**Kick-off memo: robotic lawn mower**

Our garden retailers want a robotic lawn mower for private lawns up to 900 m². Their customers want the grass kept short without walking behind a machine. It works alone inside a buried boundary wire and returns to a dock that we already have.

**What it must do**
- Cut 180 mm wide, at heights from 20 to 60 mm, set by hand without tools.
- Run 2 hours on a charge, and cover 900 m² in three days of up to 12 hours each, charging included.
- Climb 20° on grass.
- Notice an obstacle that it touches on any side.
- Keep the blade tips at least 80 mm inside the outer edge, seen from above.
- Stop the blades after one push on top, or when somebody picks the mower up by either end. Neither may depend on software.

**Limits**
- At most 600 mm long, 400 mm wide and 250 mm high.
- At most 9 kg ready to run, since owners carry it to the shed.
- It stays outdoors all season, gets wet grass from below and is hosed down: IP45.
- Owners change blades and battery with ordinary hand tools.

**The dock**
Its tongue is 41 mm wide, with one contact on each flank, centred 106 mm above the ground. It supplies 21 V at up to 3 A.

**Business**
We plan 40,000 a year. This is a middle-priced product, so cost matters, but it must survive several seasons. We are a plastics moulder with a hand assembly line. Our moulds can have side slides, but no unscrewing or collapsing cores.

# The design

## What the lawn asks

I size at the 9 kg limit. On 20° the slope pulls 9 × 9.81 × sin 20° = 30 N. Grass drag, taken as 15 % of the load on the ground, adds 12 N. A knock counts as three times the static load.

For area I choose 0.35 m/s. One charge sweeps 0.35 × 0.18 × 7,200 = 454 m². If random paths cross everything three times, 900 m² takes six charges. With 5 Ah refilled at 3 A, that is at least 22 of the 36 hours.

## Three layers

The mower has a floating shell outside, a sealed tub inside, and a cutting unit hung under the tub, outside the dry space.

| Choice | Taken | Rejected | Why it loses |
|---|---|---|---|
| Touch sensing | whole shell floats | switched bumper at the nose | misses sides and tail while turning |
| Front support | one caster | two casters | four points rock on rough ground; a hanging caster would trip the lift stop |
| Cutter | three swinging blades | rigid bar, 180 × 18 × 2 steel | the bar strikes with about 6 J at 2,800 rpm, one blade with 0.6 J |
| Height guide | parallel arms | sliding column | a 50 mm guide about 110 mm above the disc takes three times any side knock |

## Wheels that climb

Each rear wheel is 196 mm across and has its own gearmotor. It needs 42.6 N × 0.098 m / 2 = 2.1 N m; the motor is rated at 3.5 and peaks at 7. The motors lie end to end with 26 mm between them.

Tread and outer bearing are 29.5 mm apart. A knock of 132 N bends the 8 mm shaft with 3.9 N m at the bearing, which is 78 MPa. At the cross pin's hole, 15.5 mm from the tread's middle, 2.0 N m on the weaker section gives about 100 MPa. From the side, at the tyre, the knock gives 132 × 0.098 = 12.9 N m: 257 MPa at the bearing, about 600 at the hole. Untreated steel would yield, so the shaft must become harder or thicker.

A 3 × 14 mm cross pin drives the wheel. Bearing straight on plastic, it would press about 70 MPa at peak torque. A steel hexagon, 16 mm across flats and moulded into the hub, brings that down to about 11 MPa. It also lets the nut clamp steel on steel.

## One caster, two jobs

The caster wheel has 40 mm radius and 20 mm trail, so it sweeps 60 mm round its stem. That leaves at least 12 mm to the blade circle and 4 to the guard, and sets the stem's place, 286 mm ahead of the axle.

The stem slides as well as turns. When the nose leaves the ground it drops 10 mm and takes a magnet away from a Hall switch, which brakes the blade motor through a gate, without the controller. On its back the mower lets the stem slide in again, which would free the blades, so the switch also clears the stop button's latch. A bump that lifts the nose then ends the run too, so the trip height has to be worked out for rough lawns.

## Cutting and its height

A 50 W motor drives the disc directly: 0.17 N m at 2,800 rpm. Each 2.5 g blade pulls on its pivot with about 16 N.

Arms 130 mm long carry the unit level through 40 mm. Two springs, estimated at 23 N each, slope 14 in 131 and so take 5 N of its weight of about 10 N. The rest reaches the dial's plunger as 5 × 130/83 = 7.8 N.

The dial turns 288° in eight steps of 5 mm cut. Its ramp is the top edge of a round wall, which draws straight out of the mould; a thread would need an unscrewing core. The ramp turns back with 7.8 × 31.9/2π = 40 N mm, and a leaf detent holds an estimated 280. The plunger only rests on the ramp, so the unit can ride up over a bump as far as the 60 mm setting.

## A shell that feels

Four rods on coil springs carry the shell and let it move 5 mm. A magnet in it moves over a three-axis Hall sensor. The rods end in balls that snap into soft sockets, so the shell comes off for cleaning.

## Keeping water out, letting the dock in

Lid and tub meet on a 5 mm silicone cord, squeezed to 3.8. The dial sits in a drained well with its own seal. Each drive closes its port with an O-ring and a lip seal, and a membrane lets the tub breathe.

The charging port is outside the tub. Cheeks at 45° narrow to 43 mm, so the 41 mm tongue arrives within 1 mm of the middle. Each contact rests about 2 mm inside the tongue's flank and still presses when the tongue is 1 mm off.

## Pieces and processes

At 40,000 a year, moulds pay for nearly every plastic piece.

| Pieces | Material | Process and what it asks |
|---|---|---|
| Skirt | PP, for knocks | moulded; slides for nose window and arches |
| Top cover; trim, tail panel, dial | painted ABS; ASA | moulded; slides for vents and light strip |
| Tub, front plate, wheels; lid | PP-GF30; PC-ABS | moulded; slides for wheel ports, charging leads and stop pin |
| Carrier, arms, brackets, disc, guard, caster housing | PA6-GF30 | moulded; slides for pin holes |
| Treads | TPE | moulded over the wheels |
| Lift plunger | acetal | moulded; slides on the greased ramp |
| Seals, keypad | silicone | pressed |
| Wheel drivers; pins and caster stem | steel C10C; stainless 304 | cold headed, grooves turned |
| Blades | stainless 420 | blanked, hardened, ground |
| Blade hub | aluminium 6061 | turned, drilled |
| Charging contacts | phosphor bronze | cut and bent strip |
| Battery case and cap | ABS V0 | moulded, welded |

Bought in: motors with gearboxes, ten 2.5 Ah cells, protection module, bearings, plain bushes, shaft seals, O-rings, clips and standard screws.

## Leads that move

The blade motor's lead hangs in a U between two rubber bungs, which takes up the 40 mm of travel. The battery and panel leads have loops, so the pack can come out and the lid can stand beside the tub while still plugged in.

## Building and servicing

Two small boards, the drives, caster bearing and front plate go onto the tub first, then the cutting unit without its disc. Dial, main and boundary boards, seals and lid follow from above, and the battery from below. Wheels, posts and shell come next, the disc last.

The owner reaches the blades from below, each on one socket screw, and the battery behind a cover with six screws. A pocket behind the tub's rear wall is the carrying handle.

## Check against the brief

| Target | Verdict |
|---|---|
| Size | met: 530 × 380 × 225 mm of 600 × 400 × 250 |
| Mass | met so far: 7.7 of 9 kg; the changes still due may add 1.3 |
| Cut | met: 180 mm wide, 20 to 60 high |
| 20° slope | torque met; grip to be tested |
| 2 hours | to be tested: 18 V × 5 Ah / 2 h allows 45 W, half the motors' joint rating |
| 900 m² in three days | to be tested; rests on the threefold overlap, and on no bump ending a run |
| Touch on any side | missed at the rear corners: a sideways push (182² + 108²)/228 = 196 mm behind the posts' middle turns the shell about its one magnet, and obstacles under 157 mm meet the wheel first. The tail needs a second sensor and a lower skirt behind the wheels; elsewhere to be tested |
| Blade tips 80 mm inside | met: about 91 mm at the front of the wheel arches, and 86 with the shell pushed over by 5. A skirt 360 mm wide would leave 82 and 77, so this one stands 10 further out there on each side. A hard knock leaves less; how much is to be tested |
| Stop by one push | hardware latch cuts the motor rail; stopping time to be tested |
| Stop when picked up | nose first: built in, and the cleared latch keeps the blades stopped; to be tested. Tail first: missed, since the caster still stands on the ground |
| IP45 | to be tested |
| Dock | fit met; charging at 3 A to be tested, as is the run time lost to the charging diode's drop |
| Hand tools for blades and battery | met: 3 mm hex key, cross-head driver; blade screws need fresh thread lock |
| Moulds with slides only | met |
| Middle price | not costed |
| Boundary wire, return to dock | to be tested |
| Several seasons | not shown; gears, seals, springs and shafts need a life test |

Trade-offs that stay open:
- The handle is at the tail, which is the end where the lift stop is weakest. This needs solving before release: each drive wheel must drop when lifted, as the caster does, and work a switch like the caster's; how the drives then move and stay sealed has to be worked out, at some cost. The model that follows lacks this, the straps, the stronger shafts, and the tail's second sensor and lower skirt, and all of them hold up its release.
- At full speed the mower carries ½ × 9 × 0.35² = 0.55 J. The shell's springs, at an estimated 5 N/mm, take only 0.06 J in 5 mm. The skirt and the post cups must take what the motors don't brake; their strength has to be worked out.
- The sockets let go at an estimated 90 N each, so the mower must not be carried by its shell. Owners will try, so two straps, slack enough for the float and unhooked for cleaning, must tie shell to tub and bear 3 × 9 × 9.81 = 265 N each. Where they anchor on both, clear of the float and within reach of a hand, has to be worked out.
- The wheels have no parking brake, only shorted windings and gearing. Whether these hold on 20°, even switched off, has to be worked out, or a brake added.

design.py (build123d, millimetres) builds the pieces and their assembly, and ends with product, the parts list, where each made piece names the folder of its shop programs. Its other words: bodies: what moves as one, the first standing still; joins: how the copies of a body hold; joints: a tree, each at 0 in the pose drawn; holds_by: the pair that keeps a setting, or hand, or load; lifted: off the floor for this move; stops: copies that meet at the end of a range; loops: pins that close a linkage; couples: gears, screws, belts and cables; rolls: how it runs on the floor; springs: their two ends; cables: drawn only; order: each copy with the way it comes from, and how far; show: about six seconds of the product at work; along: threaded on before the wire is fixed; bends: pressed aside as the other moves; yearly: how many are made in a year; spec: the ratings, loads, sizes and flows of such a product; drives: what moves each axis; unit: two parts of one bought reducer or screw. Part 1 of 4:

FILE: design.py
"""X is its left, y runs from nose to tail, the origin lies on the ground under the drive axle."""

import math
from bisect import bisect
from functools import cache
from itertools import accumulate

from build123d import *


CUT = Mode.SUBTRACT
SIDES = (1, -1)
WALL = 3.5
DRAFT = 1
SHUT_DRAFT = 3.5  # on faces beside which the mould's halves shut on each other
PILOT = {2.9: 2.3, 3.5: 2.8, 4.2: 3.4}  # cored holes for thread-forming screws
CLEAR = {2.9: 3.3, 3.5: 4, 4.2: 4.8}

# Floating shell. Its skin is stretched over five character lines, given for the left half at stations from nose to tail.
SKIN = 3
SEAM_GAP = 0.4
LAP = 2.6
SHELL_LINES = [
    # foot, outer edge of band and arch, valley, shoulder, rim of the top opening
    ((0, -378, 52), (0, -377, 64), (0, -372, 71), (0, -367, 140), (0, -289, 175)),
    ((35, -376, 52), (35, -375, 65), (35, -370, 72), (34, -365, 140), (38, -288, 175)),
    ((68, -368, 52), (68, -367, 66), (67, -362, 73), (65, -357, 140), (70, -286, 175)),
    ((80, -364, 52), (80, -363, 66), (78, -358, 74), (73, -354, 141), (84, -279, 184)),
    ((112, -344, 52), (111, -343, 67), (108, -338, 76), (104, -333, 144), (92, -265, 191)),
    ((140, -312, 52), (139, -311, 69), (134, -306, 79), (129, -302, 148), (95, -245, 194)),
    ((166, -256, 52), (165, -255, 73), (156, -252, 84), (150, -250, 155), (96, -215, 197)),
    ((182, -200, 53), (180, -200, 77), (165, -203, 89), (158, -207, 161), (96, -185, 199)),
    ((187, -165, 54), (185, -165, 87), (165, -172, 100), (156, -180, 165), (95, -165, 200)),
    ((189, -146, 54), (183, -144, 122), (160, -153, 128), (150, -161, 171), (92, -146, 202)),
    ((190, -128, 54), (180, -126, 163), (150, -134, 165), (138, -139, 183), (84, -124, 208)),
    ((190, -97, 54), (176, -95, 196), (137, -101, 195), (123, -103, 200), (81, -95, 211)),
    ((188, -54, 70), (174, -53, 214), (129, -56, 213), (115, -57, 215), (78, -55, 214)),
    ((183, 0, 100), (172, 0, 219), (125, -5, 217), (111, -7, 218), (76, -10, 217)),
    ((174, 52, 128), (166, 50, 208), (121, 40, 213), (107, 35, 216), (73, 25, 217)),
    ((161, 95, 142), (156, 92, 183), (109, 74, 208), (97, 65, 213), (67, 45, 217)),
    ((141, 129, 145), (138, 125, 169), (88, 93, 207), (80, 81, 213), (55, 55, 217)),
    ((110, 147, 145), (108, 141, 170), (68, 99, 209), (63, 86, 214), (42, 57, 217)),
    ((85, 151, 145), (83, 140, 190), (53, 101, 210), (49, 88, 214), (31, 58, 217)),
    ((0, 155, 145), (0, 142, 195), (0, 102, 211), (0, 89, 215), (0, 59, 217)),
]
SHELL_ROUNDS = (4, 3, 11)  # how far the blends run out at edge, valley and shoulder
ARCH_CROWN = [(0, 0), (8, 0), (10, 1), (12, 2), (14, 3), (15, 6), (16, 8), (17, 8), (18, 4), (19, 3)]  # station, bulge between edge and valley
TOP_CROWN = [(0, 1.5), (2, 0), (2.3, 1.6), (3, 1.2), (5, 1.5), (8, 3), (10, 1), (12, 0.5), (19, 0.5)]  # between shoulder and rim
# Seam of skirt and top cover: station, place across the skin (2 is the valley, 3 the shoulder, 4 the rim).
SEAM = [(0, 3.15), (0.7, 3.14), (1.15, 3.07), (1.35, 2.96), (1.85, 2.76), (2.1, 2.72), (4, 2.72), (5.25, 2.73), (5.4, 2.7), (5.95, 2.43), (6.1, 2.39), (7, 2.41),
        (7.7, 2.41), (8.2, 2.47), (9, 2.6), (10, 2.65), (17.2, 2.65), (17.8, 3.25), (19, 3.25)]
LAP_WIDTH = [(0, 6), (5.2, 6), (5.45, 13), (6, 34), (6.9, 36), (7.7, 32), (8.1, 28), (8.9, 6), (19, 6)]  # the skirt runs on behind the vents
STATIONS = [*(k / 10 for k in range(0, 30)), *(k / 4 for k in range(12, 20)), *(k / 10 for k in range(50, 64)), *(k / 5 for k in range(32, 55)),
            *(k / 3 for k in range(33, 51)), *(k / 6 for k in range(102, 115))]
ARCH_R = 113
ARCH_FOOT = (-98, 52)
TAIL_EDGE_Z = 157
WINDOW = [(30, 89), (38, 107), (30, 127)]  # the nose window's left corners, x and z
WINDOW_END_Y = -361
VENTS = [[(-267, 135), (-240, 139), (-231, 122), (-248, 120)], [(-235, 140), (-214, 143), (-209, 126), (-226, 123)], [(-209, 144), (-183, 149), (-186, 132), (-204, 127)]]  # y, z

# Top trim: for each station the outer and inner edge of its top, and the foot of the slope into the opening.
TRIM_WALL = 2.6
TRIM_GAP = 0.8
TRIM_LINES = [
    ((0, -281, 192), (0, -232, 197), (0, -212, 186)),
    ((38, -280, 192), (25, -232, 197), (18, -212, 186)),
    ((67, -278, 192), (42, -230, 197), (31, -210, 186)),
    ((81, -273, 193), (52, -227, 197), (38, -207, 186)),
    ((90, -262, 194), (60, -222, 198), (44, -202, 186)),
    ((94, -244, 196), (66, -212, 199), (49, -195, 187)),
    ((95, -215, 198), (69, -197, 200), (52, -184, 187)),
    ((95, -185, 200), (70, -177, 201), (53, -170, 187)),
    ((94, -165, 201), (70, -162, 202), (53, -158, 188)),
    ((91, -146, 203), (70, -146, 204), (53, -145, 189)),
    ((83, -124, 209), (69, -126, 209), (53, -126, 193)),
    ((80, -95, 212), (68, -96, 212), (53, -96, 197)),
    ((77, -55, 215), (66, -56, 215), (53, -56, 201)),
    ((75, -10, 218), (64, -11, 218), (53, -12, 205)),
    ((72, 25, 218), (62, 22, 218), (52, 19, 206)),
    ((66, 44, 218), (57, 38, 218), (49, 32, 206)),
    ((55, 54, 218), (50, 45, 218), (44, 38, 206)),
    ((42, 56, 218), (40, 46, 218), (37, 40, 206)),
    ((31, 57, 218), (30, 47, 218), (28, 41, 206)),
    ((0, 58, 218), (0, 48, 218), (0, 42, 206)),
]
DECK_RIB_PITCH = 6
DECK_FIELD = [(68, -275), (87, -260), (91, -240), (91, -200), (73, -200), (66, -221), (50, -233)]  # left half of the ribbed field
SCOOPS, SCOOP_DEPTH = [(0.45, 1.9, 0.3), (7, 9.2, 0.35)], 0.9  # facets sunk in the trim's slope: first and last station, and how much each end draws in toward the foot
NAME_PAD = (94, 18, -264)  # width, depth, y
LIGHT = (68, 178.5, 185)  # half width, lower and upper edge
TRIM_SCREW_STATIONS = (5.5, 11.8, 13.6)
COVER_TABS = [(3.7, 13, 1.6), (7.4, 13, 1.6), (12.1, 7, 12), (18.3, 7, 12)]  # the skirt's screw seats: station, reach and drop
MAGNET_AT = (0, -308, 157.5)  # over the bump sensor
TAIL = (104, 96, 74, 149)  # half width at top and bottom, lower edge, rear face
TAIL_FIELD = [(85, 149), (79, 176), (66, 185)]  # the part of it that rises into the skirt, x and z
TAIL_SCREW = (92, 133)

# Shell posts: x, y and pocket floor, front and rear
POSTS = [(114, -262, 84), (101, 102, 102)]
POST_HEIGHT = 62  # floor to the ball's centre
POST_SPRING = (17, 3, 30)  # outside, wire, length
POST_STUD = POST_SPRING[0] / 2 - POST_SPRING[1] + 0.15  # the radius of the studs that it is screwed onto
POST_FLEX = 15  # where the spring bends
POST_CUP_D = 44
POST_COLLAR = (11.5, 3)  # the rod's: radius, thickness
POST_CAP = (16.8, 2, 37.5, 9.2)  # radius at the foot, wall, height, radius of the hole
POST_HOOK = (8, 0.8, 16)  # the cap's: width, barb, and how far up the wall is slit beside it
BALL_D = 10
SOCKET_D, SOCKET_CROWN = 20, (8.5, 11)  # the crown's underside and top, over the ball's centre
FLOAT = 5

# Tub and lid
RIM = [(54, -320), (81, -288), (106, -40), (106, 55), (55, 108)]  # left half of the seal's line
RIM_R = 14
RIM_Z = 128
SEAL_D, GROOVE_W, GROOVE_DEPTH, LIP = 5, 6.2, 3.8, 2.2
FLOOR_Z, REAR_FLOOR_Z, STEP_Y = 100, 72, -26  # undersides
TUNNEL = (67, -254, -86, 160)  # half width, front, rear, roof: the room for the cutting unit
LEAD_SHELF = (48, -73.5, 130)  # where the blade motor's lead enters
MOTOR_BUNG, CHARGE_BUNG = (16, 5, 0.45), (7, 2, 0.2)  # hole, lead, and the squeeze on each; the holes pass a Micro-Fit 2 x 4 plug and an M3 solder tag
HANDLE = (56, 138.5, 80, 3)  # half width, rear face, lower edge, wall there
WELL_HALF, WELL_R, WELL_FLOOR_Z = 49, 22, 153
WELL_DRAIN = (-33, -188)
LID_TOP_Z, HOOD_Z, LID_LEAN = 180, 190, 12
LID_PROFILE = [(-330, 142), (-262, 170), (-215, LID_TOP_Z), (27, LID_TOP_Z), (29, HOOD_Z), (120, HOOD_Z)]
LID_SCREWS = [(44, -328.5), (95.8, -226), (103.7, -148), (113.7, -48), (114.5, 48), (45, 116.5)]
EAR_HEADINGS = (-90, -6, -6, -3, 0, 90)  # the way that each screw's ear points
EAR = [(-7, -13.5), (-3.5, -13.5), (0.5, -7.8), (5.5, -5), (5.5, 5), (0.5, 7.8), (-3.5, 13.5), (-7, 13.5)]  # about its screw
EAR_GUSSET = (6.3, 2.4, 13)  # beside the screw, thickness, height
HOOD_BUMPS = (21.5, 76, 28, 13, 5)  # x, y, length, width, height
PLATE_SCREWS = [(50, -286), (24, -268)]
VENT_AT = (0, -8)

# Wheel drives
AXLE_Z = 98
PORT_X, PORT_D, PORT_HALF, PORT_SCREW = 112, 44, 26, 20
FLANGE_T = 3.5
RING_SEAT = 1.15  # depth for the O-rings of 1.5, here and under the rain electrodes
GEARBOX = (36, 42)  # diameter, length
WHEEL_MOTOR_L = 57
GEARBOX_PCD = 28
GEAR_RATIO = 100
SHAFT_D = 8
DRIVE_PIN_X, DRIVE_PIN = 131, (3, 14)

# Wheels
WHEEL_X, WHEEL_R, WHEEL_W = 146.5, 98, 41
TREAD_R, WHEEL_RIM_R, WHEEL_BORE_R, WHEEL_WEB = 91, 88.6, 85, 1.8  # the web is twice this thick
LUGS, SPOKES = 24, 5
HUB_FACE = 4
WHEEL_DRIVER = (16, 11.5, DRIVE_PIN_X - WHEEL_X - 2.5)  # across flats, sleeve, inner face

# Caster
CASTER_Y, CASTER_TRAIL, CASTER_R, CASTER_W = -286, 20, 40, 20
CASTER_HOUSING = (30.7, 32)  # diameter, height; the stem's clip goes on from the side, over its ribs
CASTER_DROP = 10  # how far the stem slides out when the nose is lifted
CASTER_BUSH, CASTER_BUSH_Z = (8, 10, 10, 15, 1), (98, 122.5)  # bore, outside, length, flange and its thickness; the two seats
STEM_CLIP_Z = CASTER_BUSH_Z[1] + CASTER_BUSH[4] + CASTER_DROP
STEM_MAGNET, STEM_MAGNET_Z, STEM_PLAY = (6, 3), 136, 0.2  # the magnet's south pole is up; the play lets the stem drop by its own weight
FORK_IN, FORK_OUT = 11.5, 14.5

# Cutting unit, at a cut of 40 in its range of 20 to 60
CUT_Z, CUT_TRAVEL, CUT_WIDTH = 40, 40, 180
DISC_Y, DISC_D, BLADES = -122, 148, 3
BLADE = (35, 18, 0.6, 7)  # length, width, thickness, hole
BLADE_HOLE_AT, BLADE_BEVEL = 9, 15
BLADE_PIVOT_R = math.sqrt((CUT_WIDTH / 2) ** 2 - (BLADE[1] / 2) ** 2) - BLADE[0] + BLADE_HOLE_AT
HUB = (30, 10, 22)  # diameter, height, screw circle
HUB_PIN = (3, 24, 0.6)  # slotted spring pin ISO 8752: diameter, length, wall
DISC_INSERT = (5.6, 8, 8, 0.8)  # heat-set, M4: hole, length, head, its thickness
HUB_Z = CUT_Z + 5
CARRIER_Z = CUT_Z + 16
BLADE_MOTOR = (52, 38, 42)  # diameter, length, screw circle
POD_D, POD_FLOOR, POD_SPLIT, POD_TOP, POD_SCREW_R = 66, 6, 25, 54, 39  # heights over the carrier's underside
POD_LEAD = (-9, 13)
POD_SEAL = (29.2, 30.75, 2.7)  # spigot, bore and depth of the seat for an O-ring 58 x 2
GUARD_R, GUARD_FRONT, GUARD_DROP, GUARD_T = 112, -98, 22, 3.2
ARM_X, ARM_W, ARM_L, ARM_EYE_R = 52, 10, 130, 7
PIVOT_Y, UPPER_Z, LOWER_Z, SPRING_OFFSET = -238, 125, 83, 14
LIFT_SPRING = (9, 1.2, round(math.hypot(ARM_L, UPPER_Z - LOWER_Z - 2 * SPRING_OFFSET) - 6, 2))  # outside, wire, length between the pins; the hooks reach 6 further at each end, round the pins
CHEEK_IN, CHEEK_OUT = 5.3, 8.6
PIN_D = 6
BRACKET_SCREW, BRACKET_SPIGOT = (9, -260.5), (6.4, 1.5)

# Height dial
DIAL_Y, DIAL_R, DIAL_TOP_Z, DIAL_RIBS, DIAL_RIB_R = -155, 32, 205, 40, 1.9
DIAL_TURN, DIAL_STEPS, DETENT_ANGLE = 288, 8, 45
LIFT = CUT_TRAVEL * (DIAL_Y - PIVOT_Y) / ARM_L
DIAL_BORE_R, DIAL_FLOOR_Z, DIAL_WALL = 27.7, 158, 2.5  # the cup inside it, and the underside of its floor
DIAL_CAP, DIAL_CAP_KEY = (28.8, 2), 5  # radius and thickness; width of the notch that clocks it
RAMP_Z, RAMP_IN, RAMP_OUT = 177, 17.5, 21  # the ramp's height under the finger at the middle setting, and its wall's radii at the foot
RAMP_LEAD, RAMP_OVERRUN = LIFT * 360 / DIAL_TURN, 20  # it runs on so many degrees past both of the dial's stops
PLUNGER, PLUNGER_PLAY, GUIDE_TOP_Z = (14, 18), 0.2, 202
FINGER = (4.4, 11, RAMP_OUT + 1.5)  # width, height, reach
NOTCH_R = 40

# Stop button, display and keys
STOP_ROWS = [(184, 34, -46, 24), (201, 31, -40, 23.5), (211, 23, -36.5, 23), (226, 17.5, -31, 22)]  # z, half width, front, rear
STOP_TOP, STOP_ROOF = (224.5, 220), (-33, 30)  # z and y, at the front and at the rear
STOP_GRIP = (28, 14, 3.4)  # the ribs on its top: length, number, pitch
STOP_PIVOT, STOP_TURN = (15, 188), 3.6
STOP_SPRING_Y, STOP_SPRING_Z, STOP_SWITCH_Y = -26, 202, -8
STOP_SPRING = (6.5, 0.7, STOP_SPRING_Z - LID_TOP_Z)  # outside, wire, length
STOP_SWITCH_H, KEY_SWITCH_H, BOOT_H = 7.5, 5, 3.8
DISPLAY = (56, 15, -89)  # width, depth, y
DISPLAY_FILM = (DISPLAY[0] + 8, DISPLAY[1] + 8, 0.5, 3)
KEYS = [(x, -68) for x in (-24, -8, 8, 24)]  # power, start, home, set
PANEL_FRAME = (76, 49, -80.5)  # the bead round display and keys: width, depth, y
PANEL_BOARD, PANEL_BOARD_Z = (80, 100, -50), 166  # width, depth, y
PANEL_SCREWS = [(36, -77), (36, -40), (22, -6)]
RAIN_PINS = (6, 35)
RECEPTACLE, RECEPTACLE_Z = (3, 10, 4), 170.5  # on each rain electrode: pin, length, crimp barrel

# Charging port in the chassis' nose: a six-sided block with a funnel in it, half on the front plate and half on the contact holder
NOSE_Z, NOSE_LEAN, NOSE_WALL = (89, 102, 123.5), 23, 2.4  # underside, seam and top; how its sides lean in from the seam
NOSE_R, NOSE_EDGE_R = 12, 3.6  # its rounds: at the seam, and along top and bottom
NOSE_HALF, THROAT = 40, (21.5, -334)  # half width; where the cheeks, at 45 degrees, end: they bring the dock's tongue, 41 wide, to within 1 of the middle
NOSE_LAND, NOSE_GAP, NOSE_REAR_Y = 1.5, 0.3, -318  # the flat on the cheeks' edge, the seam's width, and the back of the wall that stops the tongue
SOLDER_TAG = (5.5, 0.3, 4.5, 7.5, 3)  # M3: ring, thickness, screw to bend, tail's length and width
CONTACT_Z, CONTACT_W, CONTACT_T, CONTACT_SCREW_X = 106.2, 8, 0.3, 35.5
CONTACT_PATH = [(39.5, -328.35), (29.5, -328.35), (29.5, -337.5), (18.2, -324.5), (20.2, -321)]  # the tongue spreads each by 2
CONTACT_SEAT_Y, CONTACT_LEAD_Z = CONTACT_PATH[0][1] - CONTACT_T / 2, CONTACT_Z + SOLDER_TAG[2]
HOLDER_SCREW, HOLDER_LUG_T, HOLDER_LUG_R = (45.5, -333), 3, 5

# Boards and battery
BOARD_T = 1.6
MAIN_BOARD, MAIN_BOARD_AT, MAIN_HOLES = (162, 55), (-52, 134), (76.5, 23)
TRAY = (84, 30.5, -59, -45)  # half width, half height, front, rear
TRAY_LAP = 5  # the tub's guides reach so far over the tray's ends, and stay clear of the board's plugs
FRONT_BOARD, FRONT_BOARD_AT = (96, 26), (-310.5, 126)
LIFT_BOARD, LIFT_BOARD_AT, LIFT_SCREW_X = (54, 14), (-7, CASTER_Y, 145), 14.6
USB_BOARD, USB_AT, USB_HOLES = (20, 36), (72, 48, 89), 13.5
CELL_D, CELL_L, CELL_PITCH = 18.4, 65, 19.7
CELL_HOLDER = (7, 1.2, 8.4)  # height; thickness and bore of the lips over the cells' plus ends
PACK, PACK_Y, PACK_Z = (105, 46, 78), 58, 73
PACK_SOCKET, PACK_SOCKET_X = (11.8, 8.5, 10), -24  # JST VH, 3 poles
PACK_PAD, PACK_PAD_X, PACK_PAD_FITTED = (44, 26, 3, 3), 12, 2  # length, width, thickness, corner
STRIP_T, CELL_LINK, CELL_TERMINAL, BMS = 0.3, (32, 9), 17, (64, 26, 4)  # link: side and hole; the terminal's width
CELL_PAD, CELL_PAD_FITTED = (68, 27, 2, 2), 1.4
BATTERY_SEAL, BATTERY_SEAL_D = [(85, 28), (85, 56), (52, 89)], 3
BATTERY_SCREWS = [(30, 21), (93, 38), (30, 97.5)]
DETENT_W, DETENT_T = 6, 0.3
DETENT_PATH = [(43.5, -15), (43.5, -4.5), (38.3, 0), (43.5, 4.5), (43.5, 15)]
STRIP_BEND_R = 1.2
# Where the plugs stand, each in its board's frame
PLUGS = {"blade": (-52, 21), "left drive": (-8, 21), "right drive": (36, 21), "battery": (62, -19.5), "charge": (-74, 10), "usb": (-74, -8), "boundary": (75, 4), "lift": (75, -10), "panel": (20, -9)}
PANEL_PLUG, RAIN_PLUG, FRONT_PLUG, LIFT_PLUG, USB_PLUG = (-22, 28), (10, 45), (25, 4), (-21, 0), (0, 7.2)

# ---------------------------------------------------------------- modelling aids

ACROSS = Plane.YZ  # sketches of y and z, drawn out along x
AHEAD = Plane.XZ  # sketches of x and z, drawn out toward the nose


def slope(degrees):
    return math.tan(math.radians(degrees))


def polar(r, degrees, x=0, y=0):
    return x + r * math.cos(math.radians(degrees)), y + r * math.sin(math.radians(degrees))


def both(points):
    """Each point, and its twin on the other side."""
    return [(s * p[0], *p[1:]) for p in points for s in SIDES]


def whole(half):
    """A symmetric outline from its left half."""
    return [*half, *((-x, y) for x, y in reversed(half))]


def rect(x0, x1, y0, y1):
    return [(x0, y0), (x1, y0), (x1, y1), (x0, y1)]


def around(x, y, w, h):
    return rect(x - w / 2, x + w / 2, y - h / 2, y + h / 2)


def contour(corners, r=0, z=0, grow=0):
    """A polygon with corners of radius r at height z, grown outward all round."""
    spots = [Vector(*c) for c in corners]
    if sum(a.cross(b).Z for a, b in zip(spots, spots[1:] + spots[:1])) < 0:
        spots.reverse()
    turns = []
    for a, p, b in zip(spots[-1:] + spots, spots, spots[1:] + spots[:1]):
        into, out = (p - a).normalized(), (b - p).normalized()
        angle = math.atan2(into.cross(out).Z, into.dot(out))
        mitre = Vector(into.Y + out.Y, -into.X - out.X).normalized()
        p = p + mitre * (grow / math.cos(angle / 2)) + Vector(0, 0, z)
        radius = math.copysign(max(r + math.copysign(1, angle) * grow, 0.3), angle) if r else 0
        run = radius * math.tan(angle / 2)
        turns.append((p - into * run, p - mitre * (radius * (1 / math.cos(angle / 2) - 1)), p + out * run))
    edges = []
    for turn, following in zip(turns, turns[1:] + turns[:1]):
        edges += ([Edge.make_three_point_arc(*turn)] if r else []) + [Edge.make_line(turn[2], following[0])]
    return Wire(edges)


def pad(corners, z0, z1, r=0, grow=0, draft=DRAFT, on=Plane.XY):
    """A drafted extrusion from z0 to z1, which narrows toward z1."""
    return on * Solid.make_loft([contour(corners, r, z0, grow), contour(corners, r, z1, grow - abs(z1 - z0) * slope(draft))], ruled=True)


def peg(x, y, z0, z1, d, draft=DRAFT, on=Plane.XY):
    """A round boss or core pin, d across at z0, which narrows toward z1."""
    base, length = Plane((x, y, z0), x_dir=(1, 0, 0), z_dir=(0, 0, z1 - z0)), abs(z1 - z0)
    return on * (Solid.make_cone(d / 2, d / 2 - length * slope(draft), length, base) if draft else Solid.make_cylinder(d / 2, length, base))


def pilot(x, y, z0, z1, size, on=Plane.XY):
    return peg(x, y, z0, z1, PILOT[size] + 0.1, 0.5, on)


def rib(a, b, z0, z1, thick=2, draft=0.5, on=Plane.XY):
    """A rib from a to b, rooted at z0."""
    side = (Vector(*b) - Vector(*a)).normalized().cross(Vector(0, 0, thick / 2))
    return pad([tuple(Vector(*p) + side * s)[:2] for p, s in ((a, 1), (b, 1), (b, -1), (a, -1))], z0, z1, draft=draft, on=on)


def turned(profile, on=Plane.XY):
    """A profile of radius and height, revolved."""
    return on * Solid.revolve(Face(Wire.make_polygon([(r, 0, z) for r, z in profile])), 360, Axis.Z)


def slab(corners, z0, z1, on=Plane.XY):
    return on * Solid.extrude(Face(contour(corners, 0, z0)), (0, 0, z1 - z0))


def cord(corners, r, d, grow=0):
    """An endless round seal along a contour."""
    path = contour(corners, r, 0, grow)
    return Solid.sweep(Face(Wire.make_circle(d / 2, Plane(path.edges()[0] @ 0, x_dir=(0, 0, 1), z_dir=path.edges()[0] % 0))), path)


def circled(solid, count, start=0):
    return [solid.rotate(Axis.Z, start + 360 * k / count) for k in range(count)]


def paired(*solids):
    return [*solids, *(s.mirror(Plane.YZ) for s in solids)]


def eased(table, smooth=False):
    """A curve through (place, value) rows. It never overshoots them, unless it is to be smooth."""
    xs, ys = zip(*table)
    steps = [b - a for a, b in zip(xs, xs[1:])]
    rates = [(b - a) / h for a, b, h in zip(ys, ys[1:], steps)]
    inner = list(zip(rates, rates[1:], steps, steps[1:]))
    slopes = [rates[0], *(2 * p * q / (p + q) if p * q > 0 else 0 for p, q, _, _ in inner), rates[-1]]
    for _ in range(20 * smooth):
        slopes[1:-1] = [(3 * (g * p + h * q) - g * slopes[k] - h * slopes[k + 2]) / (2 * (g + h)) for k, (p, q, h, g) in enumerate(inner)]

    def value(x):
        k = min(max(bisect(xs, x) - 1, 0), len(steps) - 1)
        t, h = (x - xs[k]) / steps[k], steps[k]
        return (1 + 2 * t) * (1 - t) ** 2 * ys[k] + t * (1 - t) ** 2 * h * slopes[k] + t * t * (3 - 2 * t) * ys[k + 1] + t * t * (t - 1) * h * slopes[k + 1]

    return value


def even(table):
    """The same for a value along the stations, mirrored about nose and tail."""
    return eased([(-table[1][0], table[1][1]), *table, (2 * table[-1][0] - table[-2][0], table[-2][1])])


def rail(points, smooth=True):
    """A character line through one point a station, fair across the centre plane."""
    flipped = [(-x, y, z) for x, y, z in points]
    points = [*flipped[:0:-1], *points, *flipped[-2::-1]]
    run = [0, *accumulate(math.dist(a, b) for a, b in zip(points, points[1:]))]
    along = eased([(k - len(flipped) + 1, s) for k, s in enumerate(run)])
    x, y, z = (eased(list(zip(run, values)), smooth) for values in zip(*points))
    return cache(lambda u: Vector(x(along(u)), y(along(u)), z(along(u))))


class Skin:
    """A surface over character lines. u is the station; s runs across, whole at each line."""

    def __init__(self, rails, rounds, crowns):
        self.rails, self.rounds, self.crowns = rails, rounds, crowns
        self.span, self.bulge = cache(self.span), cache(self.bulge)

    def span(self, u, k):
        return (self.rails[k + 1](u) - self.rails[k](u)).length

    def bulge(self, u, k):
        a, b = self.rails[k], self.rails[k + 1]
        return (a(u + 0.3) + b(u + 0.3) - a(u - 0.3) - b(u - 0.3)).cross(b(u) - a(u)).normalized() * self.crowns[k](u)

    def blend(self, u, k):
        """Where the blend over line k begins and ends."""
        r = self.rounds[k - 1]
        return k - r / math.hypot(self.span(u, k - 1), 4 * r), k + r / math.hypot(self.span(u, k), 4 * r)

    def creased(self, u, s):
        k = min(max(int(s), 0), len(self.rails) - 2)
        t = s - k
        point = self.rails[k](u) * (1 - t) + self.rails[k + 1](u) * t
        return point + self.bulge(u, k) * (4 * t * (1 - t)) if k in self.crowns else point

    def point(self, u, s):
        k = round(s)
        if 0 < k < len(self.rails) - 1:
            a, b = self.blend(u, k)
            if a < s < b:
                t = (s - a) / (k - a) / 2 if s < k else 0.5 + (s - k) / (b - k) / 2
                return self.creased(u, a) * (1 - t) ** 2 + self.rails[k](u) * (2 * t * (1 - t)) + self.creased(u, b) * t * t
        return self.creased(u, s)

    def normal(self, u, s):
        return (self.point(u + 0.05, s) - self.point(u - 0.05, s)).cross(self.point(u, s + 0.002) - self.point(u, s - 0.002)).normalized()

    def under(self, u, s, depth):
        return self.point(u, s) - self.normal(u, s) * depth if depth else self.point(u, s)

    def rows(self, u, s0, s1, count, depth=0):
        return [self.under(u, s0 + (s1 - s0) * k / (count - 1), depth) for k in range(count)]

    def on(self, u, s, mm):
        """The place that lies mm further across."""
        for _ in range(8):
            s += mm / 8 * 0.04 / (self.point(u, s + 0.02) - self.point(u, s - 0.02)).length
        return s

    def find(self, x, y, s):
        """Station and place over a point of the plan, sought from place s."""
        u = min(STATIONS, key=lambda u: math.dist(tuple(self.point(u, s))[:2], (abs(x), y)))
        for _ in range(8):
            p = self.point(u, s)
            a, b, miss = (self.point(u + 0.01, s) - p) * 100, (self.point(u, s + 0.01) - p) * 100, Vector(abs(x), y, 0) - p
            u, s = u + miss.cross(b).Z / a.cross(b).Z, s + a.cross(miss).Z / a.cross(b).Z
        return u, s

    def hang(self, solid, s, depth=SKIN / 2):
        """A boss, cut off at this depth under the skin above it."""
        box = solid.bounding_box()
        (x, y, _), reach = box.center(), max(box.size.X, box.size.Y) / 2 + 2
        middle = lambda a, b: self.under(*self.find(a, b, s), depth)
        lines = [[middle(x + i * reach / 2, y + k * reach / 2) for k in range(-2, 3)] for i in range(-2, 3)]
        lines = [[Vector(math.copysign(p.X, x + (i - 2) * reach / 2), p.Y, p.Z) for p in line] for i, line in enumerate(lines)]
        roof = Shell.make_loft([Wire([Edge.make_spline(line, parameters=list(range(5)))]) for line in lines]).face()
        return min(solid.split(roof, Keep.ALL), key=lambda part: part.center().Z)


def ring_loft(section):
    """A wall that runs right round the mower. section(u) gives its cut as strips of points, each beginning where the last ends."""
    cuts = [section(u) for u in STATIONS]
    places = [0, *accumulate(math.sqrt(max((p[-1] - q[-1]).length for p, q in zip(a, b))) for a, b in zip(cuts, cuts[1:]))]
    faces = []
    for strip in zip(*cuts):
        lines = []
        for row in zip(*strip):
            ends = [Vector((row[1].X - row[0].X) / places[1], 0, 0), Vector((row[-1].X - row[-2].X) / (places[-1] - places[-2]), 0, 0)]
            points = [Vector(0, row[0].Y, row[0].Z), *row[1:-1], Vector(0, row[-1].Y, row[-1].Z)]
            lines.append(Wire([Edge.make_spline(points, ends, parameters=places, scale=False)]))
        faces += Shell.make_loft(lines, ruled=len(lines) == 2).faces()
    return Solid(Shell(paired(*faces))).fix()


def closed(*strips):
    """Strips joined into a closed cut by straight ones."""
    out = []
    for strip, following in zip(strips, strips[1:] + strips[:1]):
        out += [strip] * (len(strip) > 1) + [[strip[-1], following[0]]] * ((strip[-1] - following[0]).length > 1e-6)
    return out


# ---------------------------------------------------------------- floating shell

SHELL = Skin([rail(line, k < 4) for k, line in enumerate(zip(*SHELL_LINES))], SHELL_ROUNDS, {1: even(ARCH_CROWN), 3: even(TOP_CROWN)})
seam_at, lap_at = even(SEAM), even(LAP_WIDTH)


def skirt_section(u):
    seam = seam_at(u)
    marks = [0, *SHELL.blend(u, 1), *SHELL.blend(u, 2)]

    def face(depth, end):
        stops = [*marks, min(SHELL.blend(u, 3)[0], end - 0.04), end]
        return [SHELL.rows(u, a, b, n, depth) for a, b, n in zip(stops, stops[1:], (2, 5, 4, 4, 2, 5))]

    step, top, deep = SHELL.on(u, seam, 0.8), SHELL.on(u, seam, lap_at(u)), SKIN + SEAM_GAP
    lap_inside = SHELL.rows(u, SHELL.on(u, top, 0.6), SHELL.on(u, seam, -1), 4, deep + LAP)
    inside = [strip[::-1] for strip in reversed(face(SKIN, SHELL.on(u, seam, -3)))]
    return closed(*face(0, seam), SHELL.rows(u, step, top, 4, deep), lap_inside, *inside)


def cover_section(u):
    def face(depth, start, end):
        a, b = SHELL.blend(u, 3)
        stops = [start, max(a, start + 0.02), max(b, start + 0.08), end]
        return [SHELL.rows(u, a, b, n, depth) for a, b, n in zip(stops, stops[1:], (2, 6, 6))]

    lean = SHELL.normal(u, 4)
    upright = SHELL.on(u, 4, 0.15 + SKIN * lean.dot(inward(u)) / lean.Z)
    inside = face(SKIN, SHELL.on(u, seam_at(u), SEAM_GAP + 0.8), upright)
    return closed(*face(0, SHELL.on(u, seam_at(u), SEAM_GAP), 4), *(strip[::-1] for strip in reversed(inside)))


def inward(u, line=4):
    """The level direction that points from a character line into the mower."""
    way = SHELL.rails[line](u + 0.05) - SHELL.rails[line](u - 0.05)
    return Vector(-way.Y, way.X, 0).normalized()


def seat(origin, way):
    """A level frame at origin, with x along way."""
    return Plane((origin.X, origin.Y, 0), x_dir=way, z_dir=(0, 0, 1))


TRIM = Skin([cache(lambda u: SHELL.rails[4](u) + inward(u) * TRIM_GAP - Vector(0, 0, 4)), *(rail(line, False) for line in zip(*TRIM_LINES))], (2.5, 2.5), {})


def trim_section(u):
    stops = [0, *TRIM.blend(u, 1), *TRIM.blend(u, 2), 3]
    outside = [TRIM.rows(u, a, b, n) for a, b, n in zip(stops, stops[1:], (2, 4, 2, 4, 2))]
    faces = [TRIM.normal(u, s) for s in (0.5, 1.5, 2.5)]
    mitres = [TRIM.rails[k + 1](u) - (a + b) * (TRIM_WALL / (1 + a.dot(b))) for k, (a, b) in enumerate(zip(faces, faces[1:]))]
    outer_foot = TRIM.rails[0](u) + inward(u) * (TRIM_WALL / math.sqrt(1 - faces[0].Z ** 2))
    inner_foot = TRIM.rails[3](u) - faces[2] * TRIM_WALL
    return closed(*outside, [inner_foot], [mitres[1]], [mitres[0]], [outer_foot])


def cover_tabs():
    """Frame, top, reach and floor of the skirt's screw seats, at the top of its lap."""
    tops = [SHELL.under(u, SHELL.on(u, seam_at(u), lap_at(u)), SKIN + SEAM_GAP + LAP / 2) for u, _, _ in COVER_TABS]
    return [(seat(p, inward(u, 3)), p.Z, reach, p.Z - drop) for p, (u, reach, drop) in zip(tops, COVER_TABS)]


def cover_screws():
    return [tuple(frame.from_local_coords((reach, 0, floor))) for frame, _, reach, floor in cover_tabs()]


def trim_lugs():
    """Frames and floors of the top cover's lugs, and how far in their screws stand."""
    return [(seat(SHELL.rails[4](u), inward(u)), SHELL.rails[4](u).Z - 9, 9 if u < 8 else 6.4) for u in TRIM_SCREW_STATIONS]


def trim_screws():
    return [tuple(frame.from_local_coords((reach, 0, floor - TRIM_WALL))) for frame, floor, reach in trim_lugs()]


def arch_cut():
    """Wheel arches and the high tail, right across. Their hollow front edges are left to arch_core."""
    leave, front = polar(ARCH_R, 45, 0, AXLE_Z), ARCH_FOOT[0] - 1
    start = (front, AXLE_Z + math.sqrt(ARCH_R ** 2 - front ** 2))
    with BuildSketch(ACROSS.offset(-200)) as arch:
        with BuildLine():
            Polyline(start, (front - 2, 40), (200, 40), (200, TAIL_EDGE_Z), (130, TAIL_EDGE_Z))
            Spline((130, TAIL_EDGE_Z), leave, tangents=((-1, 0), (-1, 1)))
            ThreePointArc(leave, (0, AXLE_Z + ARCH_R), start)
        make_face()
    return arch.sketch


def arch_core():
    with BuildSketch(ACROSS.offset(155)) as edge:
        with BuildLine():
            top = polar(ARCH_R - 0.3, 147, 0, AXLE_Z)
            Polyline((-ARCH_R, AXLE_Z), (-ARCH_R - 0.5, 80), (ARCH_FOOT[0] - 3.5, ARCH_FOOT[1] + 5), (-92, ARCH_FOOT[1] + 1), (-92, top[1]), top)
            ThreePointArc(top, polar(ARCH_R + 0.15, 165, 0, AXLE_Z), (-ARCH_R, AXLE_Z))
        make_face()
    return Solid.extrude(edge.sketch.face(), (45, 0, 0))


def socket_tube(post, s):
    """The tube that takes a ball socket, and the boss for its screw."""
    x, y, floor = post
    mouth = floor + POST_HEIGHT - 7
    tube = turned([(SOCKET_D / 2, mouth), (SOCKET_D / 2 + 2, mouth), (SOCKET_D / 2 + 2 + (230 - mouth) / 100, 230), (SOCKET_D / 2 - (230 - mouth) / 100, 230)], Plane((x, y, 0)))
    return [SHELL.hang(tube, s), hung_boss(x, y, floor + POST_HEIGHT + SOCKET_CROWN[1], s)]


def hung_boss(x, y, z, s):
    """A screw boss from the shell's underside down to z."""
    return SHELL.hang(peg(x, y, z, 230, 7.2, -0.6) - pilot(x, y, z, 230, 3.5), s)


def nose_core():
    """The window for the dock's charging tongue."""
    return pad(whole(WINDOW), -WINDOW_END_Y, 440, 5, grow=-0.5, draft=-4, on=AHEAD)


@cache
def skirt_blank():
    with BuildPart() as skirt:
        add(ring_loft(skirt_section))
        extrude(arch_cut(), 400, mode=CUT)
        add(slab(whole(TAIL_FIELD), -165, -125, AHEAD), mode=CUT)
        # Cheeks that stiffen the nose beside the window
        u = 1.22
        edge = [SHELL.under(u, s, depth) for s, depth in ((2.2, 1.3), (2.85, 1.3), (seam_at(u), 3.8), (SHELL.on(u, seam_at(u), 5), 4.1))]
        cheek = [*((p.Y, p.Z) for p in edge), (-353, edge[-1].Z - 2), (-353.6, 92)]
        features = [slab(cheek, 30, 50, ACROSS) & pad(around(edge[1].X, -360, 2.6, 50), 150, 88, draft=0.5)]
        features += [*socket_tube(POSTS[1], 1.7), hung_boss(*TAIL_SCREW, TAIL_EDGE_Z - 0.52, 1.2)]
        for (frame, top, reach, floor), (u, _, drop) in zip(cover_tabs(), COVER_TABS):
            if drop < 5:
                features.append(pad([(0, -7.5), (reach + 5.5, -4.5), (reach + 5.5, 4.5), (0, 11.5)], floor, floor + SKIN, on=frame))
            else:
                outline = [(-1.4, -13), (reach + 7, -4.8), (reach + 7, 4.8), (-1.4, 13)]
                cup = pad(outline, top + 5, floor, on=frame) - pad(outline, floor + SKIN, top + 6, 1, -2.5, -1, frame)
                features.append(SHELL.hang(cup, seam_at(u) + 0.2, SKIN + SEAM_GAP + LAP / 2))
        add(paired(*features))
        add(paired(*(peg(x, y, z - 1, z + 4, CLEAR[3.5], -1) for x, y, z in cover_screws())), mode=CUT)
    return skirt.part


def make_skirt():
    with BuildPart() as skirt:
        add(skirt_blank())
        add([nose_core(), *paired(arch_core())], mode=CUT)
    return skirt.part


def vent_cores():
    return [pad(vent, 138, 230, 2, grow=-1, draft=-4, on=ACROSS) for vent in VENTS]


@cache
def cover_blank():
    with BuildPart() as cover:
        add(ring_loft(cover_section))
        features = [*socket_tube(POSTS[0], 3.4), *(hung_boss(x, y, z + SKIN, 3.3) for x, y, z in cover_screws())]
        for (frame, floor, reach), u in zip(trim_lugs(), TRIM_SCREW_STATIONS):
            root = SHELL.rails[4](u).Z - 1.6
            lug = [(-2, root - 0.3 - 1.1 * (u < 8)), (0.6, root), (0.68, floor), (reach + 4, floor), (reach + 4.1, floor - TRIM_WALL), (-1.8, floor - TRIM_WALL)]
            sides = pad([(-5, -8), (20, -2.8), (20, 2.8), (-5, 8)], root + 1, floor - 4, draft=SHUT_DRAFT, on=frame)
            features.append((slab(lug, -10, 10, Plane(frame.origin, frame.x_dir, -frame.y_dir)) & sides) - peg(reach, 0, floor - 4, floor + 1, CLEAR[2.9], -1, frame))
        add(paired(*features))
        x, y, z = MAGNET_AT
        add(SHELL.hang(turned([(5.1, z), (7, z), (7.4, 200), (4.1, 200), (4.5, z + 3), (5.05, z + 3)], Plane((x, y, 0))), 3.7))
    return cover.part


def make_top_cover():
    with BuildPart() as cover:
        add(cover_blank())
        add(paired(*vent_cores()), mode=CUT)
    return cover.part


def deck_z(x, y):
    return TRIM.point(*TRIM.find(x, y, 1.5)).Z


def scoop(first, last, narrower):
    """A flat facet, sunk into the trim's slope."""
    corners = [TRIM.point(u, s) for u, s in ((first, 2.2), (last, 2.2), (last - narrower, 2.85), (first + narrower, 2.85))]
    middle = (first + last) / 2
    face = Plane(TRIM.point(middle, 2.5), z_dir=TRIM.normal(middle, 2.5))
    return pad([tuple(face.to_local_coords(p))[:2] for p in corners], -SCOOP_DEPTH, 3, grow=-1, draft=-50, on=face)


def light_core():
    half, low, high = LIGHT
    return pad(rect(-half, half, low, high), 274, 340, 1.5, grow=-0.2, draft=-1, on=AHEAD)


@cache
def trim_blank():
    with BuildPart() as trim:
        add(ring_loft(trim_section))
        # Chevron ribs and the name pad on the deck
        width, depth, y = NAME_PAD
        field = Face(contour(whole(DECK_FIELD))) & Face(contour(rect(1, 100, -300, -190)))
        field -= Face(contour(around(0, y, width + 3, depth + 3)))
        ribs = []
        for k in range(-6, 22):
            stripe = Edge.make_line((k * DECK_RIB_PITCH * 1.4 + 90, -280), (k * DECK_RIB_PITCH * 1.4, -190))
            for run in field.intersect(stripe) or []:
                if run.length > 4:
                    a, b = (Vector(p.X, p.Y, deck_z(p.X, p.Y)) for p in (run @ 0, run @ 1))
                    along = (b - a).normalized()
                    ribs.append(pad(rect(0, (b - a).length, -1.7, 1.7), -0.9, 0.7, draft=25, on=Plane(a, along, Vector(0, 0, 1) - along * along.Z)))
        add(paired(*ribs))
        tilt = (deck_z(1, y + 5) - deck_z(1, y - 5)) / 10
        add(pad(around(0, 0, width, depth), -1.2, 1, 3, draft=15, on=Plane((0, y, deck_z(1, y)), (1, 0, 0), (0, -tilt, 1))))
        add(paired(*(scoop(*stations) for stations in SCOOPS)), mode=CUT)
        for frame, floor, reach in trim_lugs():
            block = pad(rect(2, reach + 3.2, -3.2, 3.2), floor + 8.6, floor, 1.5, on=frame)
            add(paired(block))
            add(paired(pilot(reach, 0, floor, floor + 7.8, 2.9, frame)), mode=CUT)
    return trim.part


def make_top_trim():
    with BuildPart() as trim:
        add(trim_blank())
        add(light_core(), mode=CUT)
    return trim.part


def make_light_strip():
    # It has no lamp behind it
    half, low, high = LIGHT
    with BuildPart() as lens:
        for x in (1 - half, -half / 2, 0, half / 2, half - 1):
            u = min(STATIONS, key=lambda u: abs(TRIM.point(u, 0.55).X - abs(x)))
            a, b = TRIM.point(u, 0.2), TRIM.point(u, 0.7)
            face = lambda z: a.Y + (b.Y - a.Y) * (z - a.Z) / (b.Z - a.Z) - 0.3
            with BuildSketch(ACROSS.offset(x)):
                Polygon((face(low), low + 0.1), (face(low) + 3.2, low), (face(high) + 3.2, high), (face(high), high - 0.1), align=None)
        loft()
    return lens.part


def tail_field():
    """The skirt's skin, carried on over the top of the tail panel."""
    cuts = []
    for x in (-86, -60, -30, 0, 30, 60, 86):
        u = min((17.5 + k / 100 for k in range(151)), key=lambda u: abs(SHELL.point(u, 0.5).X - abs(x)))
        a, b = SHELL.point(u, 0), SHELL.point(u, 0.7)
        face = lambda z: a.Y + (b.Y - a.Y) * (z - a.Z) / (b.Z - a.Z)
        crease = max(face(TAIL_EDGE_Z), TAIL[3] + 0.4)
        section = [(TAIL[3] - 4.5, 150.6), (TAIL[3] + 0.2, 150.7), (crease, TAIL_EDGE_Z), (face(188), 188), (face(188) - SKIN, 188), (crease - SKIN, TAIL_EDGE_Z)]
        cuts.append(Wire.make_polygon([(x, y, z) for y, z in section]))
    return Solid.make_loft(cuts) & pad(whole(TAIL_FIELD), -135, -160, 2, -SEAM_GAP, 0.5, AHEAD)


def make_tail_panel():
    """Its side walls meet the rear post cups when a knock takes the shell past its float."""
    top, bottom, low, rear = TAIL
    outline = whole([(bottom, low), (top, TAIL_EDGE_Z - 0.4)])
    with BuildPart() as panel:
        add(pad(outline, -118, -rear, 8, draft=0.5, on=AHEAD))
        add(pad(whole([(bottom - 16, low + 22), (bottom - 8, low + 44), (top - 8, TAIL_EDGE_Z - 8)]), -rear - 1, -rear + 1.5, 3, draft=20, on=AHEAD), mode=CUT)
        add(pad(outline, -118, -rear + 4, 8, -SKIN, 0.5, AHEAD), mode=CUT)
        add(slab([(110, 60), (141, 60), (139, 98), (131, 106), (131, 136), (120, 150), (120, 170), (110, 170)], -120, 120, ACROSS), mode=CUT)
        half = TAIL_FIELD[0][0]
        add(pad(rect(-half, half, 150, 170), -rear + 4, -110, draft=-3.5, on=AHEAD), mode=CUT)
        add(pad(rect(2.5 - half, half - 2.5, 151, 170), -rear - 1, -110, draft=-0.5, on=AHEAD), mode=CUT)
        add(tail_field())
        x, y = TAIL_SCREW
        add(paired(slab([(x - 3.4, 110), (x + 3.4, 110), (x + 2, y + 2), (x - 2, y + 2)], 150, 160)), mode=CUT)
    return panel.part


def make_ball_socket():
    """90 Shore A: the ball snaps out at about 90 N. A screw through its crown keeps it in the shell. Its origin is the ball's centre."""
    r, ball, (under, top) = SOCKET_D / 2 + 0.1, BALL_D / 2, SOCKET_CROWN
    with BuildPart() as socket:
        with BuildSketch(Plane.XZ):
            with BuildLine():
                Polyline(polar(ball, -28), (r - 2, -9), (r + 2, -9), (r + 2, -7), (r, -7), (r - 0.1, 3), (r - 0.8, 4), (r - 1.8, 4), (r - 2, -2.5), (ball + 1.9, -2.5), (ball + 1.8, 3), (ball + 0.6, top),
                         (CLEAR[3.5] / 2, top), (CLEAR[3.5] / 2, under), (3.45, under), polar(ball, 45))
                ThreePointArc(polar(ball, 45), (ball, 0), polar(ball, -28))
            make_face()
        revolve(axis=Axis.Z)
    return socket.part


def make_swing_rod():
    """Its origin is on the floor of its pocket, as is that of spring, cap and protector."""
    stub, neck, top, (collar, thick) = POST_STUD, POST_HEIGHT - 4, POST_SPRING[2], POST_COLLAR
    with BuildPart() as rod:
        with BuildSketch(Plane.XZ):
            with BuildLine():
                Polyline((3, neck), (3, neck - 3), (6.5, top + 7), (6.5, top + thick), (collar, top + thick - 0.2), (collar, top + 0.2), (stub, top), (stub, top - 8), (stub - 1, top - 9), (0, top - 9), (0, POST_HEIGHT + BALL_D / 2))
                ThreePointArc((0, POST_HEIGHT + BALL_D / 2), (BALL_D / 2, POST_HEIGHT), (3, neck))
            make_face()
        revolve(axis=Axis.Z)
        pockets = [pad(rect(-2.6, 2.6, top - 6.5, top + 4.5), 1.2, 12, 1, draft=-1, on=ACROSS), peg(0, POST_HEIGHT, 1.2, 8, 4, -1, ACROSS)]
        pockets += [pad(rect(s * 1.2, s * 9, low, high), 1.2, 12, draft=-1, on=ACROSS) for s in SIDES for low, high in ((top + 7.5, top + 14), (top + 17.5, neck - 2))]
        add(paired(*pockets), mode=CUT)
    return rod.part


def make_post_cap():
    """Hooks through the pocket's floor and stands over the rod's collar, so that neither rod nor spring can be pulled off its stud."""
    (r, wall, height, hole), (width, barb, slit) = POST_CAP, POST_HOOK
    catch = -WALL - 0.1
    with BuildPart() as cap:
        add(turned([(r - wall, 0), (r, 0), (r - 0.5, height), (hole + 0.1, height), (hole, height - 2.5), (r - wall - 0.5, height - 2.5)]))
        add(paired(*(pad(rect(hole + 2, r + 2, s * width / 2, s * (width / 2 + 3)), -1, slit) for s in SIDES)), mode=CUT)
        hook = turned([(r - wall, 0), (r, 0), (r + 0.05, catch), (r + 0.1 + barb, catch), (r + 0.1 + barb, catch - 0.8), (r - 0.6, catch - 4), (r - wall + 0.1, catch - 4)])
        add(paired(hook & pad(rect(hole, r + 2, -width / 2, width / 2), 0, catch - 5)))
    return cap.part


def protector_line(inset):
    rim = POST_CAP[2] + 1.8
    treads = [rim, *(rim + 2.6 + k * 2.3 - inset for k in range(3))]
    return [*((14 - k * 2.8 - j * 0.1 - inset, treads[k + j]) for k in range(3) for j in (0, 1)), (4.5, treads[3])]


def make_spring_protector():
    """A stepped boot, stretched onto the rod, which roofs the hole in the cap and keeps clippings out of the spring."""
    with BuildPart() as boot:
        add(turned([*protector_line(0), *reversed(protector_line(1.2))]))
    return boot.part

# ---------------------------------------------------------------- chassis

WELL = around(0, DIAL_Y, 2 * WELL_HALF, 2 * WELL_HALF)
WELL_LEDGE_Z = LID_TOP_Z - WALL - GROOVE_W
DETENT_SEAT = Plane((0, DIAL_Y, 0), (*polar(1, DETENT_ANGLE), 0), (0, 0, 1))
PORT = ACROSS.shift_origin((0, 0, AXLE_Z))
PORT_SCREWS = [(a * PORT_SCREW, b * PORT_SCREW) for a in SIDES for b in SIDES]
BRACKET_SCREWS = [(ARM_X + s * BRACKET_SCREW[0], BRACKET_SCREW[1]) for s in SIDES]
EARS = [Plane((x, y, 0), (*polar(1, heading), 0), (0, 0, 1)) for (x, y), heading in zip(LID_SCREWS, EAR_HEADINGS)]


def seal_groove(corners, r, top):
    return pad(corners, top + 1, top - GROOVE_DEPTH, r, GROOVE_W / 2 + 0.1) - pad(corners, top - GROOVE_DEPTH - 1, top + 2, r, -GROOVE_W / 2)


def tub_body(inset):
    """The pan, deep under the axle and shallow over the cutting unit."""
    pan = pad(whole(RIM), RIM_Z - 5 + 3 * inset, REAR_FLOOR_Z + inset, RIM_R, -2.3 - inset * 0.95, 1.5)
    return pan - pad(rect(-150, 150, -400, STEP_Y + inset), 60, FLOOR_Z + inset, draft=1.5)


def tub_hollows(grow):
    """What stands up inside the tub and is open below: tunnel, tower, caster dome, battery bay."""
    half, front, rear, roof = TUNNEL
    x, y, shelf = LEAD_SHELF
    low = FLOOR_Z - 1 + grow
    return [
        pad(rect(-half, half, front, rear), low, roof + grow, 8, grow, 1.5),
        pad(rect(x - 12, x + 12, rear - 6, y + 10.2), low, shelf + grow, 4, grow, 1.5),
        pad(WELL, roof - 1 + grow / 2, WELL_LEDGE_Z - WALL + grow, WELL_R, GROOVE_W / 2 + LIP - WALL + 0.3 + grow),
        peg(0, CASTER_Y, low, FLOOR_Z + CASTER_HOUSING[1] + grow, CASTER_HOUSING[0] + 0.3 + 2 * grow),
        peg(0, CASTER_Y, FLOOR_Z + 30, STEM_MAGNET_Z + STEM_MAGNET[1] + 1 + grow, 19 + 2 * grow),
        pad(around(0, PACK_Y, PACK[0] + 4.2, PACK[1] + 4.2), REAR_FLOOR_Z - 1 + grow, PACK_Z + PACK[2] + 2 + PACK_PAD_FITTED + grow, 12, grow, 0.7),
    ]


def plunger_section(z0, z1, play, draft):
    return pad(around(0, 0, *PLUNGER), z0, z1, 1.5, play, draft)

def port_cores():
    """The left wheel port: bore, O-ring seat, four blind screw holes, and the hollow round ring and bosses."""
    bore = turned([(0, 97), (PORT_D / 2 - 0.1, 97), (PORT_D / 2, PORT_X - 1.5), (PORT_D / 2 + 2.5, PORT_X - 1.5), (PORT_D / 2 + 2.6, PORT_X + 1), (0, PORT_X + 1)], PORT)
    root = RIM[2][0] - 1.8
    hollow = pad(rect(-PORT_HALF - 3, PORT_HALF + 3, -PORT_HALF - 3, 23.4), PORT_X + 1, root, on=PORT)
    hollow -= [peg(0, 0, root - 1, PORT_X + 2, 51.7, on=PORT), *(peg(a, b, root - 1, PORT_X + 2, 7.6, on=PORT) for a, b in PORT_SCREWS)]
    return [bore, *hollow.solids(), *(pilot(a, b, PORT_X + 1, PORT_X - 10.2, 3.5, PORT) for a, b in PORT_SCREWS)]


def lead_cores():
    """Holes for the two charging leads."""
    return [peg(s * CONTACT_SCREW_X, CONTACT_LEAD_Z, 313, 400, CHARGE_BUNG[0], -0.5, AHEAD) for s in SIDES]


@cache
def tub_blank():
    well_top = LID_TOP_Z - WALL - 0.3
    with BuildPart() as tub:
        # Pan, rim and what hangs on it
        add(tub_body(0))
        add(pad(whole(RIM), RIM_Z, RIM_Z - GROOVE_DEPTH - 2.6, RIM_R, GROOVE_W / 2 + LIP))
        outside = [peg(x, y, RIM_Z, RIM_Z - 15, 9.4) for x, y in LID_SCREWS]
        outside += [pad(EAR, RIM_Z, RIM_Z - WALL, 2, on=ear) for ear in EARS] + [rib((0, s * 3), (-13, s * 3), RIM_Z - 1, RIM_Z - 14.5, 2.4, on=ear) for ear in EARS for s in SIDES]
        outside.append(pad(rect(98, PORT_X, -PORT_HALF - 1, PORT_HALF + 1), RIM_Z, REAR_FLOOR_Z, draft=0) & pad(rect(90, 130, -PORT_HALF - 1, PORT_HALF + 1), RIM_Z, 60))
        for (x, y, floor), angle in zip(POSTS, (174, 226)):
            frame = Plane((x, y, 0), (*polar(1, angle), 0), (0, 0, 1))
            outside += [peg(x, y, RIM_Z, floor - WALL, POST_CUP_D), pad(rect(0, 32, -16, 16), RIM_Z, RIM_Z - WALL, on=frame)]
            outside += [rib((10, s * 12), (35, s * 12), RIM_Z - 1, FLOOR_Z + 1, 2.8, on=frame) for s in SIDES]
        add(paired(*outside))
        # Carrying handle: a pocket for the fingers behind the rear wall, reached from under the tail panel
        half, rear, low, wall = HANDLE
        grip = rect(-half, half, RIM[-1][1] - 18, rear)
        add(pad(grip, RIM_Z, low, 8, draft=0.5) - pad(grip, low - 1, RIM_Z - WALL, 8, -wall - 0.5, 0.5))
        add(tub_body(WALL), mode=CUT)
        add(tub_hollows(WALL))
        # Bosses, and guides for the upright boards
        inside = [peg(x, y, FLOOR_Z + 1, FLOOR_Z + 13, 8.4) for x, y in PLATE_SCREWS + BRACKET_SCREWS]
        inside += [peg(x, y, REAR_FLOOR_Z + 1, REAR_FLOOR_Z + 11, 8.4) for x, y in BATTERY_SCREWS]
        half, _, front, rear = TRAY
        inside.append(pad(rect(half - TRAY_LAP, half + 3, front - 3, rear + 3), FLOOR_Z + 1, RIM_Z - 2, draft=0.5) - pad(rect(0, half + 0.1, front - 0.1, rear + 0.1), FLOOR_Z, RIM_Z, draft=-0.5))
        half, (y, z) = FRONT_BOARD[0] / 2, FRONT_BOARD_AT
        foot = z - FRONT_BOARD[1] / 2
        slot = pad(rect(0, half + 0.1, y - 0.1, y + BOARD_T + 0.1), foot, RIM_Z, draft=-0.5)
        inside += [pad(guide, FLOOR_Z + 1, foot + 8, draft=0.5) - slot for guide in (rect(half - 7, half - 4.4, y - 4.5, y + 4.4), rect(half - 5, half + 2.6, y, y + BOARD_T))]
        inside.append(peg(LIFT_SCREW_X, CASTER_Y, FLOOR_Z + CASTER_HOUSING[1] + 2, LIFT_BOARD_AT[2], 7))
        add(paired(*inside))
        x, y, z = USB_AT
        add([peg(x, y + s * USB_HOLES, REAR_FLOOR_Z + 1, z, 7) for s in SIDES])
        add(tub_hollows(0), mode=CUT)
        # The dial's well, with its spigot and drain, the plunger's slotted guide and the detent spring's seat
        add([pad(WELL, WELL_LEDGE_Z - 1, well_top, WELL_R, -GROOVE_W / 2, 0.5), pad(WELL, WELL_LEDGE_Z - 1, WELL_FLOOR_Z - WALL, WELL_R, -4.4)])
        add(pad(WELL, well_top + 1, WELL_FLOOR_Z, WELL_R, -6.6), mode=CUT)
        centre, below = Plane((0, DIAL_Y, 0)), WELL_FLOOR_Z - WALL - 1
        add([centre * plunger_section(WELL_FLOOR_Z - 1, GUIDE_TOP_Z, 3.3, 0.5), turned([(32.3, WELL_FLOOR_Z - 1), (34.7, WELL_FLOOR_Z - 1), (34.6, WELL_FLOOR_Z + 4), (32.4, WELL_FLOOR_Z + 4)], centre)])
        add([centre * plunger_section(below, GUIDE_TOP_Z + 1, PLUNGER_PLAY, -0.5), centre * plunger_section(below, below + 3.5, 3.4, 45)], mode=CUT)
        add([pad(rect(-FINGER[0] / 2 - 0.3, FINGER[0] / 2 + 0.3, PLUNGER[1] / 2 - 1.5, FINGER[2] + 1), below, GUIDE_TOP_Z + 1, draft=-0.5, on=centre), peg(*WELL_DRAIN, below, WELL_FLOOR_Z + 1, 5, -1)], mode=CUT)
        r = DETENT_PATH[-1][0]
        posts = [rect(r - 2.6, r - 0.6, s * 8, s * 11) for s in SIDES] + [rect(r + DETENT_T / 2, r + 6, s * 13, s * 17) for s in SIDES]
        add([pad(post, WELL_FLOOR_Z - 0.5, WELL_FLOOR_Z + DETENT_W, draft=0.5, on=DETENT_SEAT) for post in posts])
        add(seal_groove(whole(RIM), RIM_R, RIM_Z), mode=CUT)
        # Post pockets with their studs, and slots that take the caps' hooks and let water out
        add(paired(*(peg(x, y, RIM_Z + 1, floor, POST_CUP_D - 5) for x, y, floor in POSTS)), mode=CUT)
        add(paired(*(turned([(0, floor - 1), (POST_STUD, floor - 1), (POST_STUD, floor + 8), (POST_STUD - 1, floor + 9), (0, floor + 9)], Plane((x, y, 0))) for x, y, floor in POSTS)))
        holes = [peg(x, y, floor - WALL - 1, floor + 6.5, 6) for x, y, floor in POSTS]
        r, half = POST_CAP[0] + 0.1, POST_HOOK[0] / 2 + 0.3
        slot = peg(0, 0, -WALL - 0.5, 1, 2 * r, -1) & pad(rect(r - 4.2, r + 1, -half, half), -WALL - 0.5, 1, draft=-1)
        holes += [slot.translate(post) for slot in paired(slot) for post in POSTS]
        holes += [peg(x, y, FLOOR_Z - 0.1, FLOOR_Z + BRACKET_SPIGOT[1] + 0.2, BRACKET_SPIGOT[0] + 0.3) for x, y in BRACKET_SCREWS]
        holes.append(pilot(LIFT_SCREW_X, CASTER_Y, LIFT_BOARD_AT[2], LIFT_BOARD_AT[2] - 7.4, 2.9))
        holes += [pilot(x, y, RIM_Z, RIM_Z - 16, 4.2) for x, y in LID_SCREWS]
        holes += [pilot(x, y, FLOOR_Z, FLOOR_Z + 11, 3.5) for x, y in PLATE_SCREWS + BRACKET_SCREWS]
        holes += [pilot(x, y, REAR_FLOOR_Z, REAR_FLOOR_Z + 9, 3.5) for x, y in BATTERY_SCREWS]
        add(paired(*holes), mode=CUT)
        x, y, z = USB_AT
        add([pilot(x, y + s * USB_HOLES, z, REAR_FLOOR_Z + 7, 2.9) for s in SIDES], mode=CUT)
        add([pad(around(x, y, 17, 10), REAR_FLOOR_Z - 1, REAR_FLOOR_Z + 4, 1.5), peg(*VENT_AT, REAR_FLOOR_Z - 1, REAR_FLOOR_Z + 4, 6, 0),
             peg(*LEAD_SHELF[:2], LEAD_SHELF[2] - 1, LEAD_SHELF[2] + 4, MOTOR_BUNG[0], -1), peg(PACK_SOCKET_X, PACK_Y, PACK_Z + PACK[2], PACK_Z + PACK[2] + 9, 20)], mode=CUT)
    return tub.part


def make_tub():
    with BuildPart() as tub:
        add(tub_blank())
        add(paired(*port_cores()) + lead_cores(), mode=CUT)
    return tub.part


def hood(inset):
    walls = pad(whole(RIM), RIM_Z + 1 - inset, HOOD_Z + 2, RIM_R + 6, -0.8 - inset * 0.8, LID_LEAN)
    profile = [*((y + inset * (0 < y < 100), z - inset) for y, z in LID_PROFILE), (120, 100), (-330, 100)]
    return walls & slab(profile, -130, 130, ACROSS)


def stop_pin_core():
    return peg(*STOP_PIVOT, 0, 160, 3.96, 0, ACROSS)
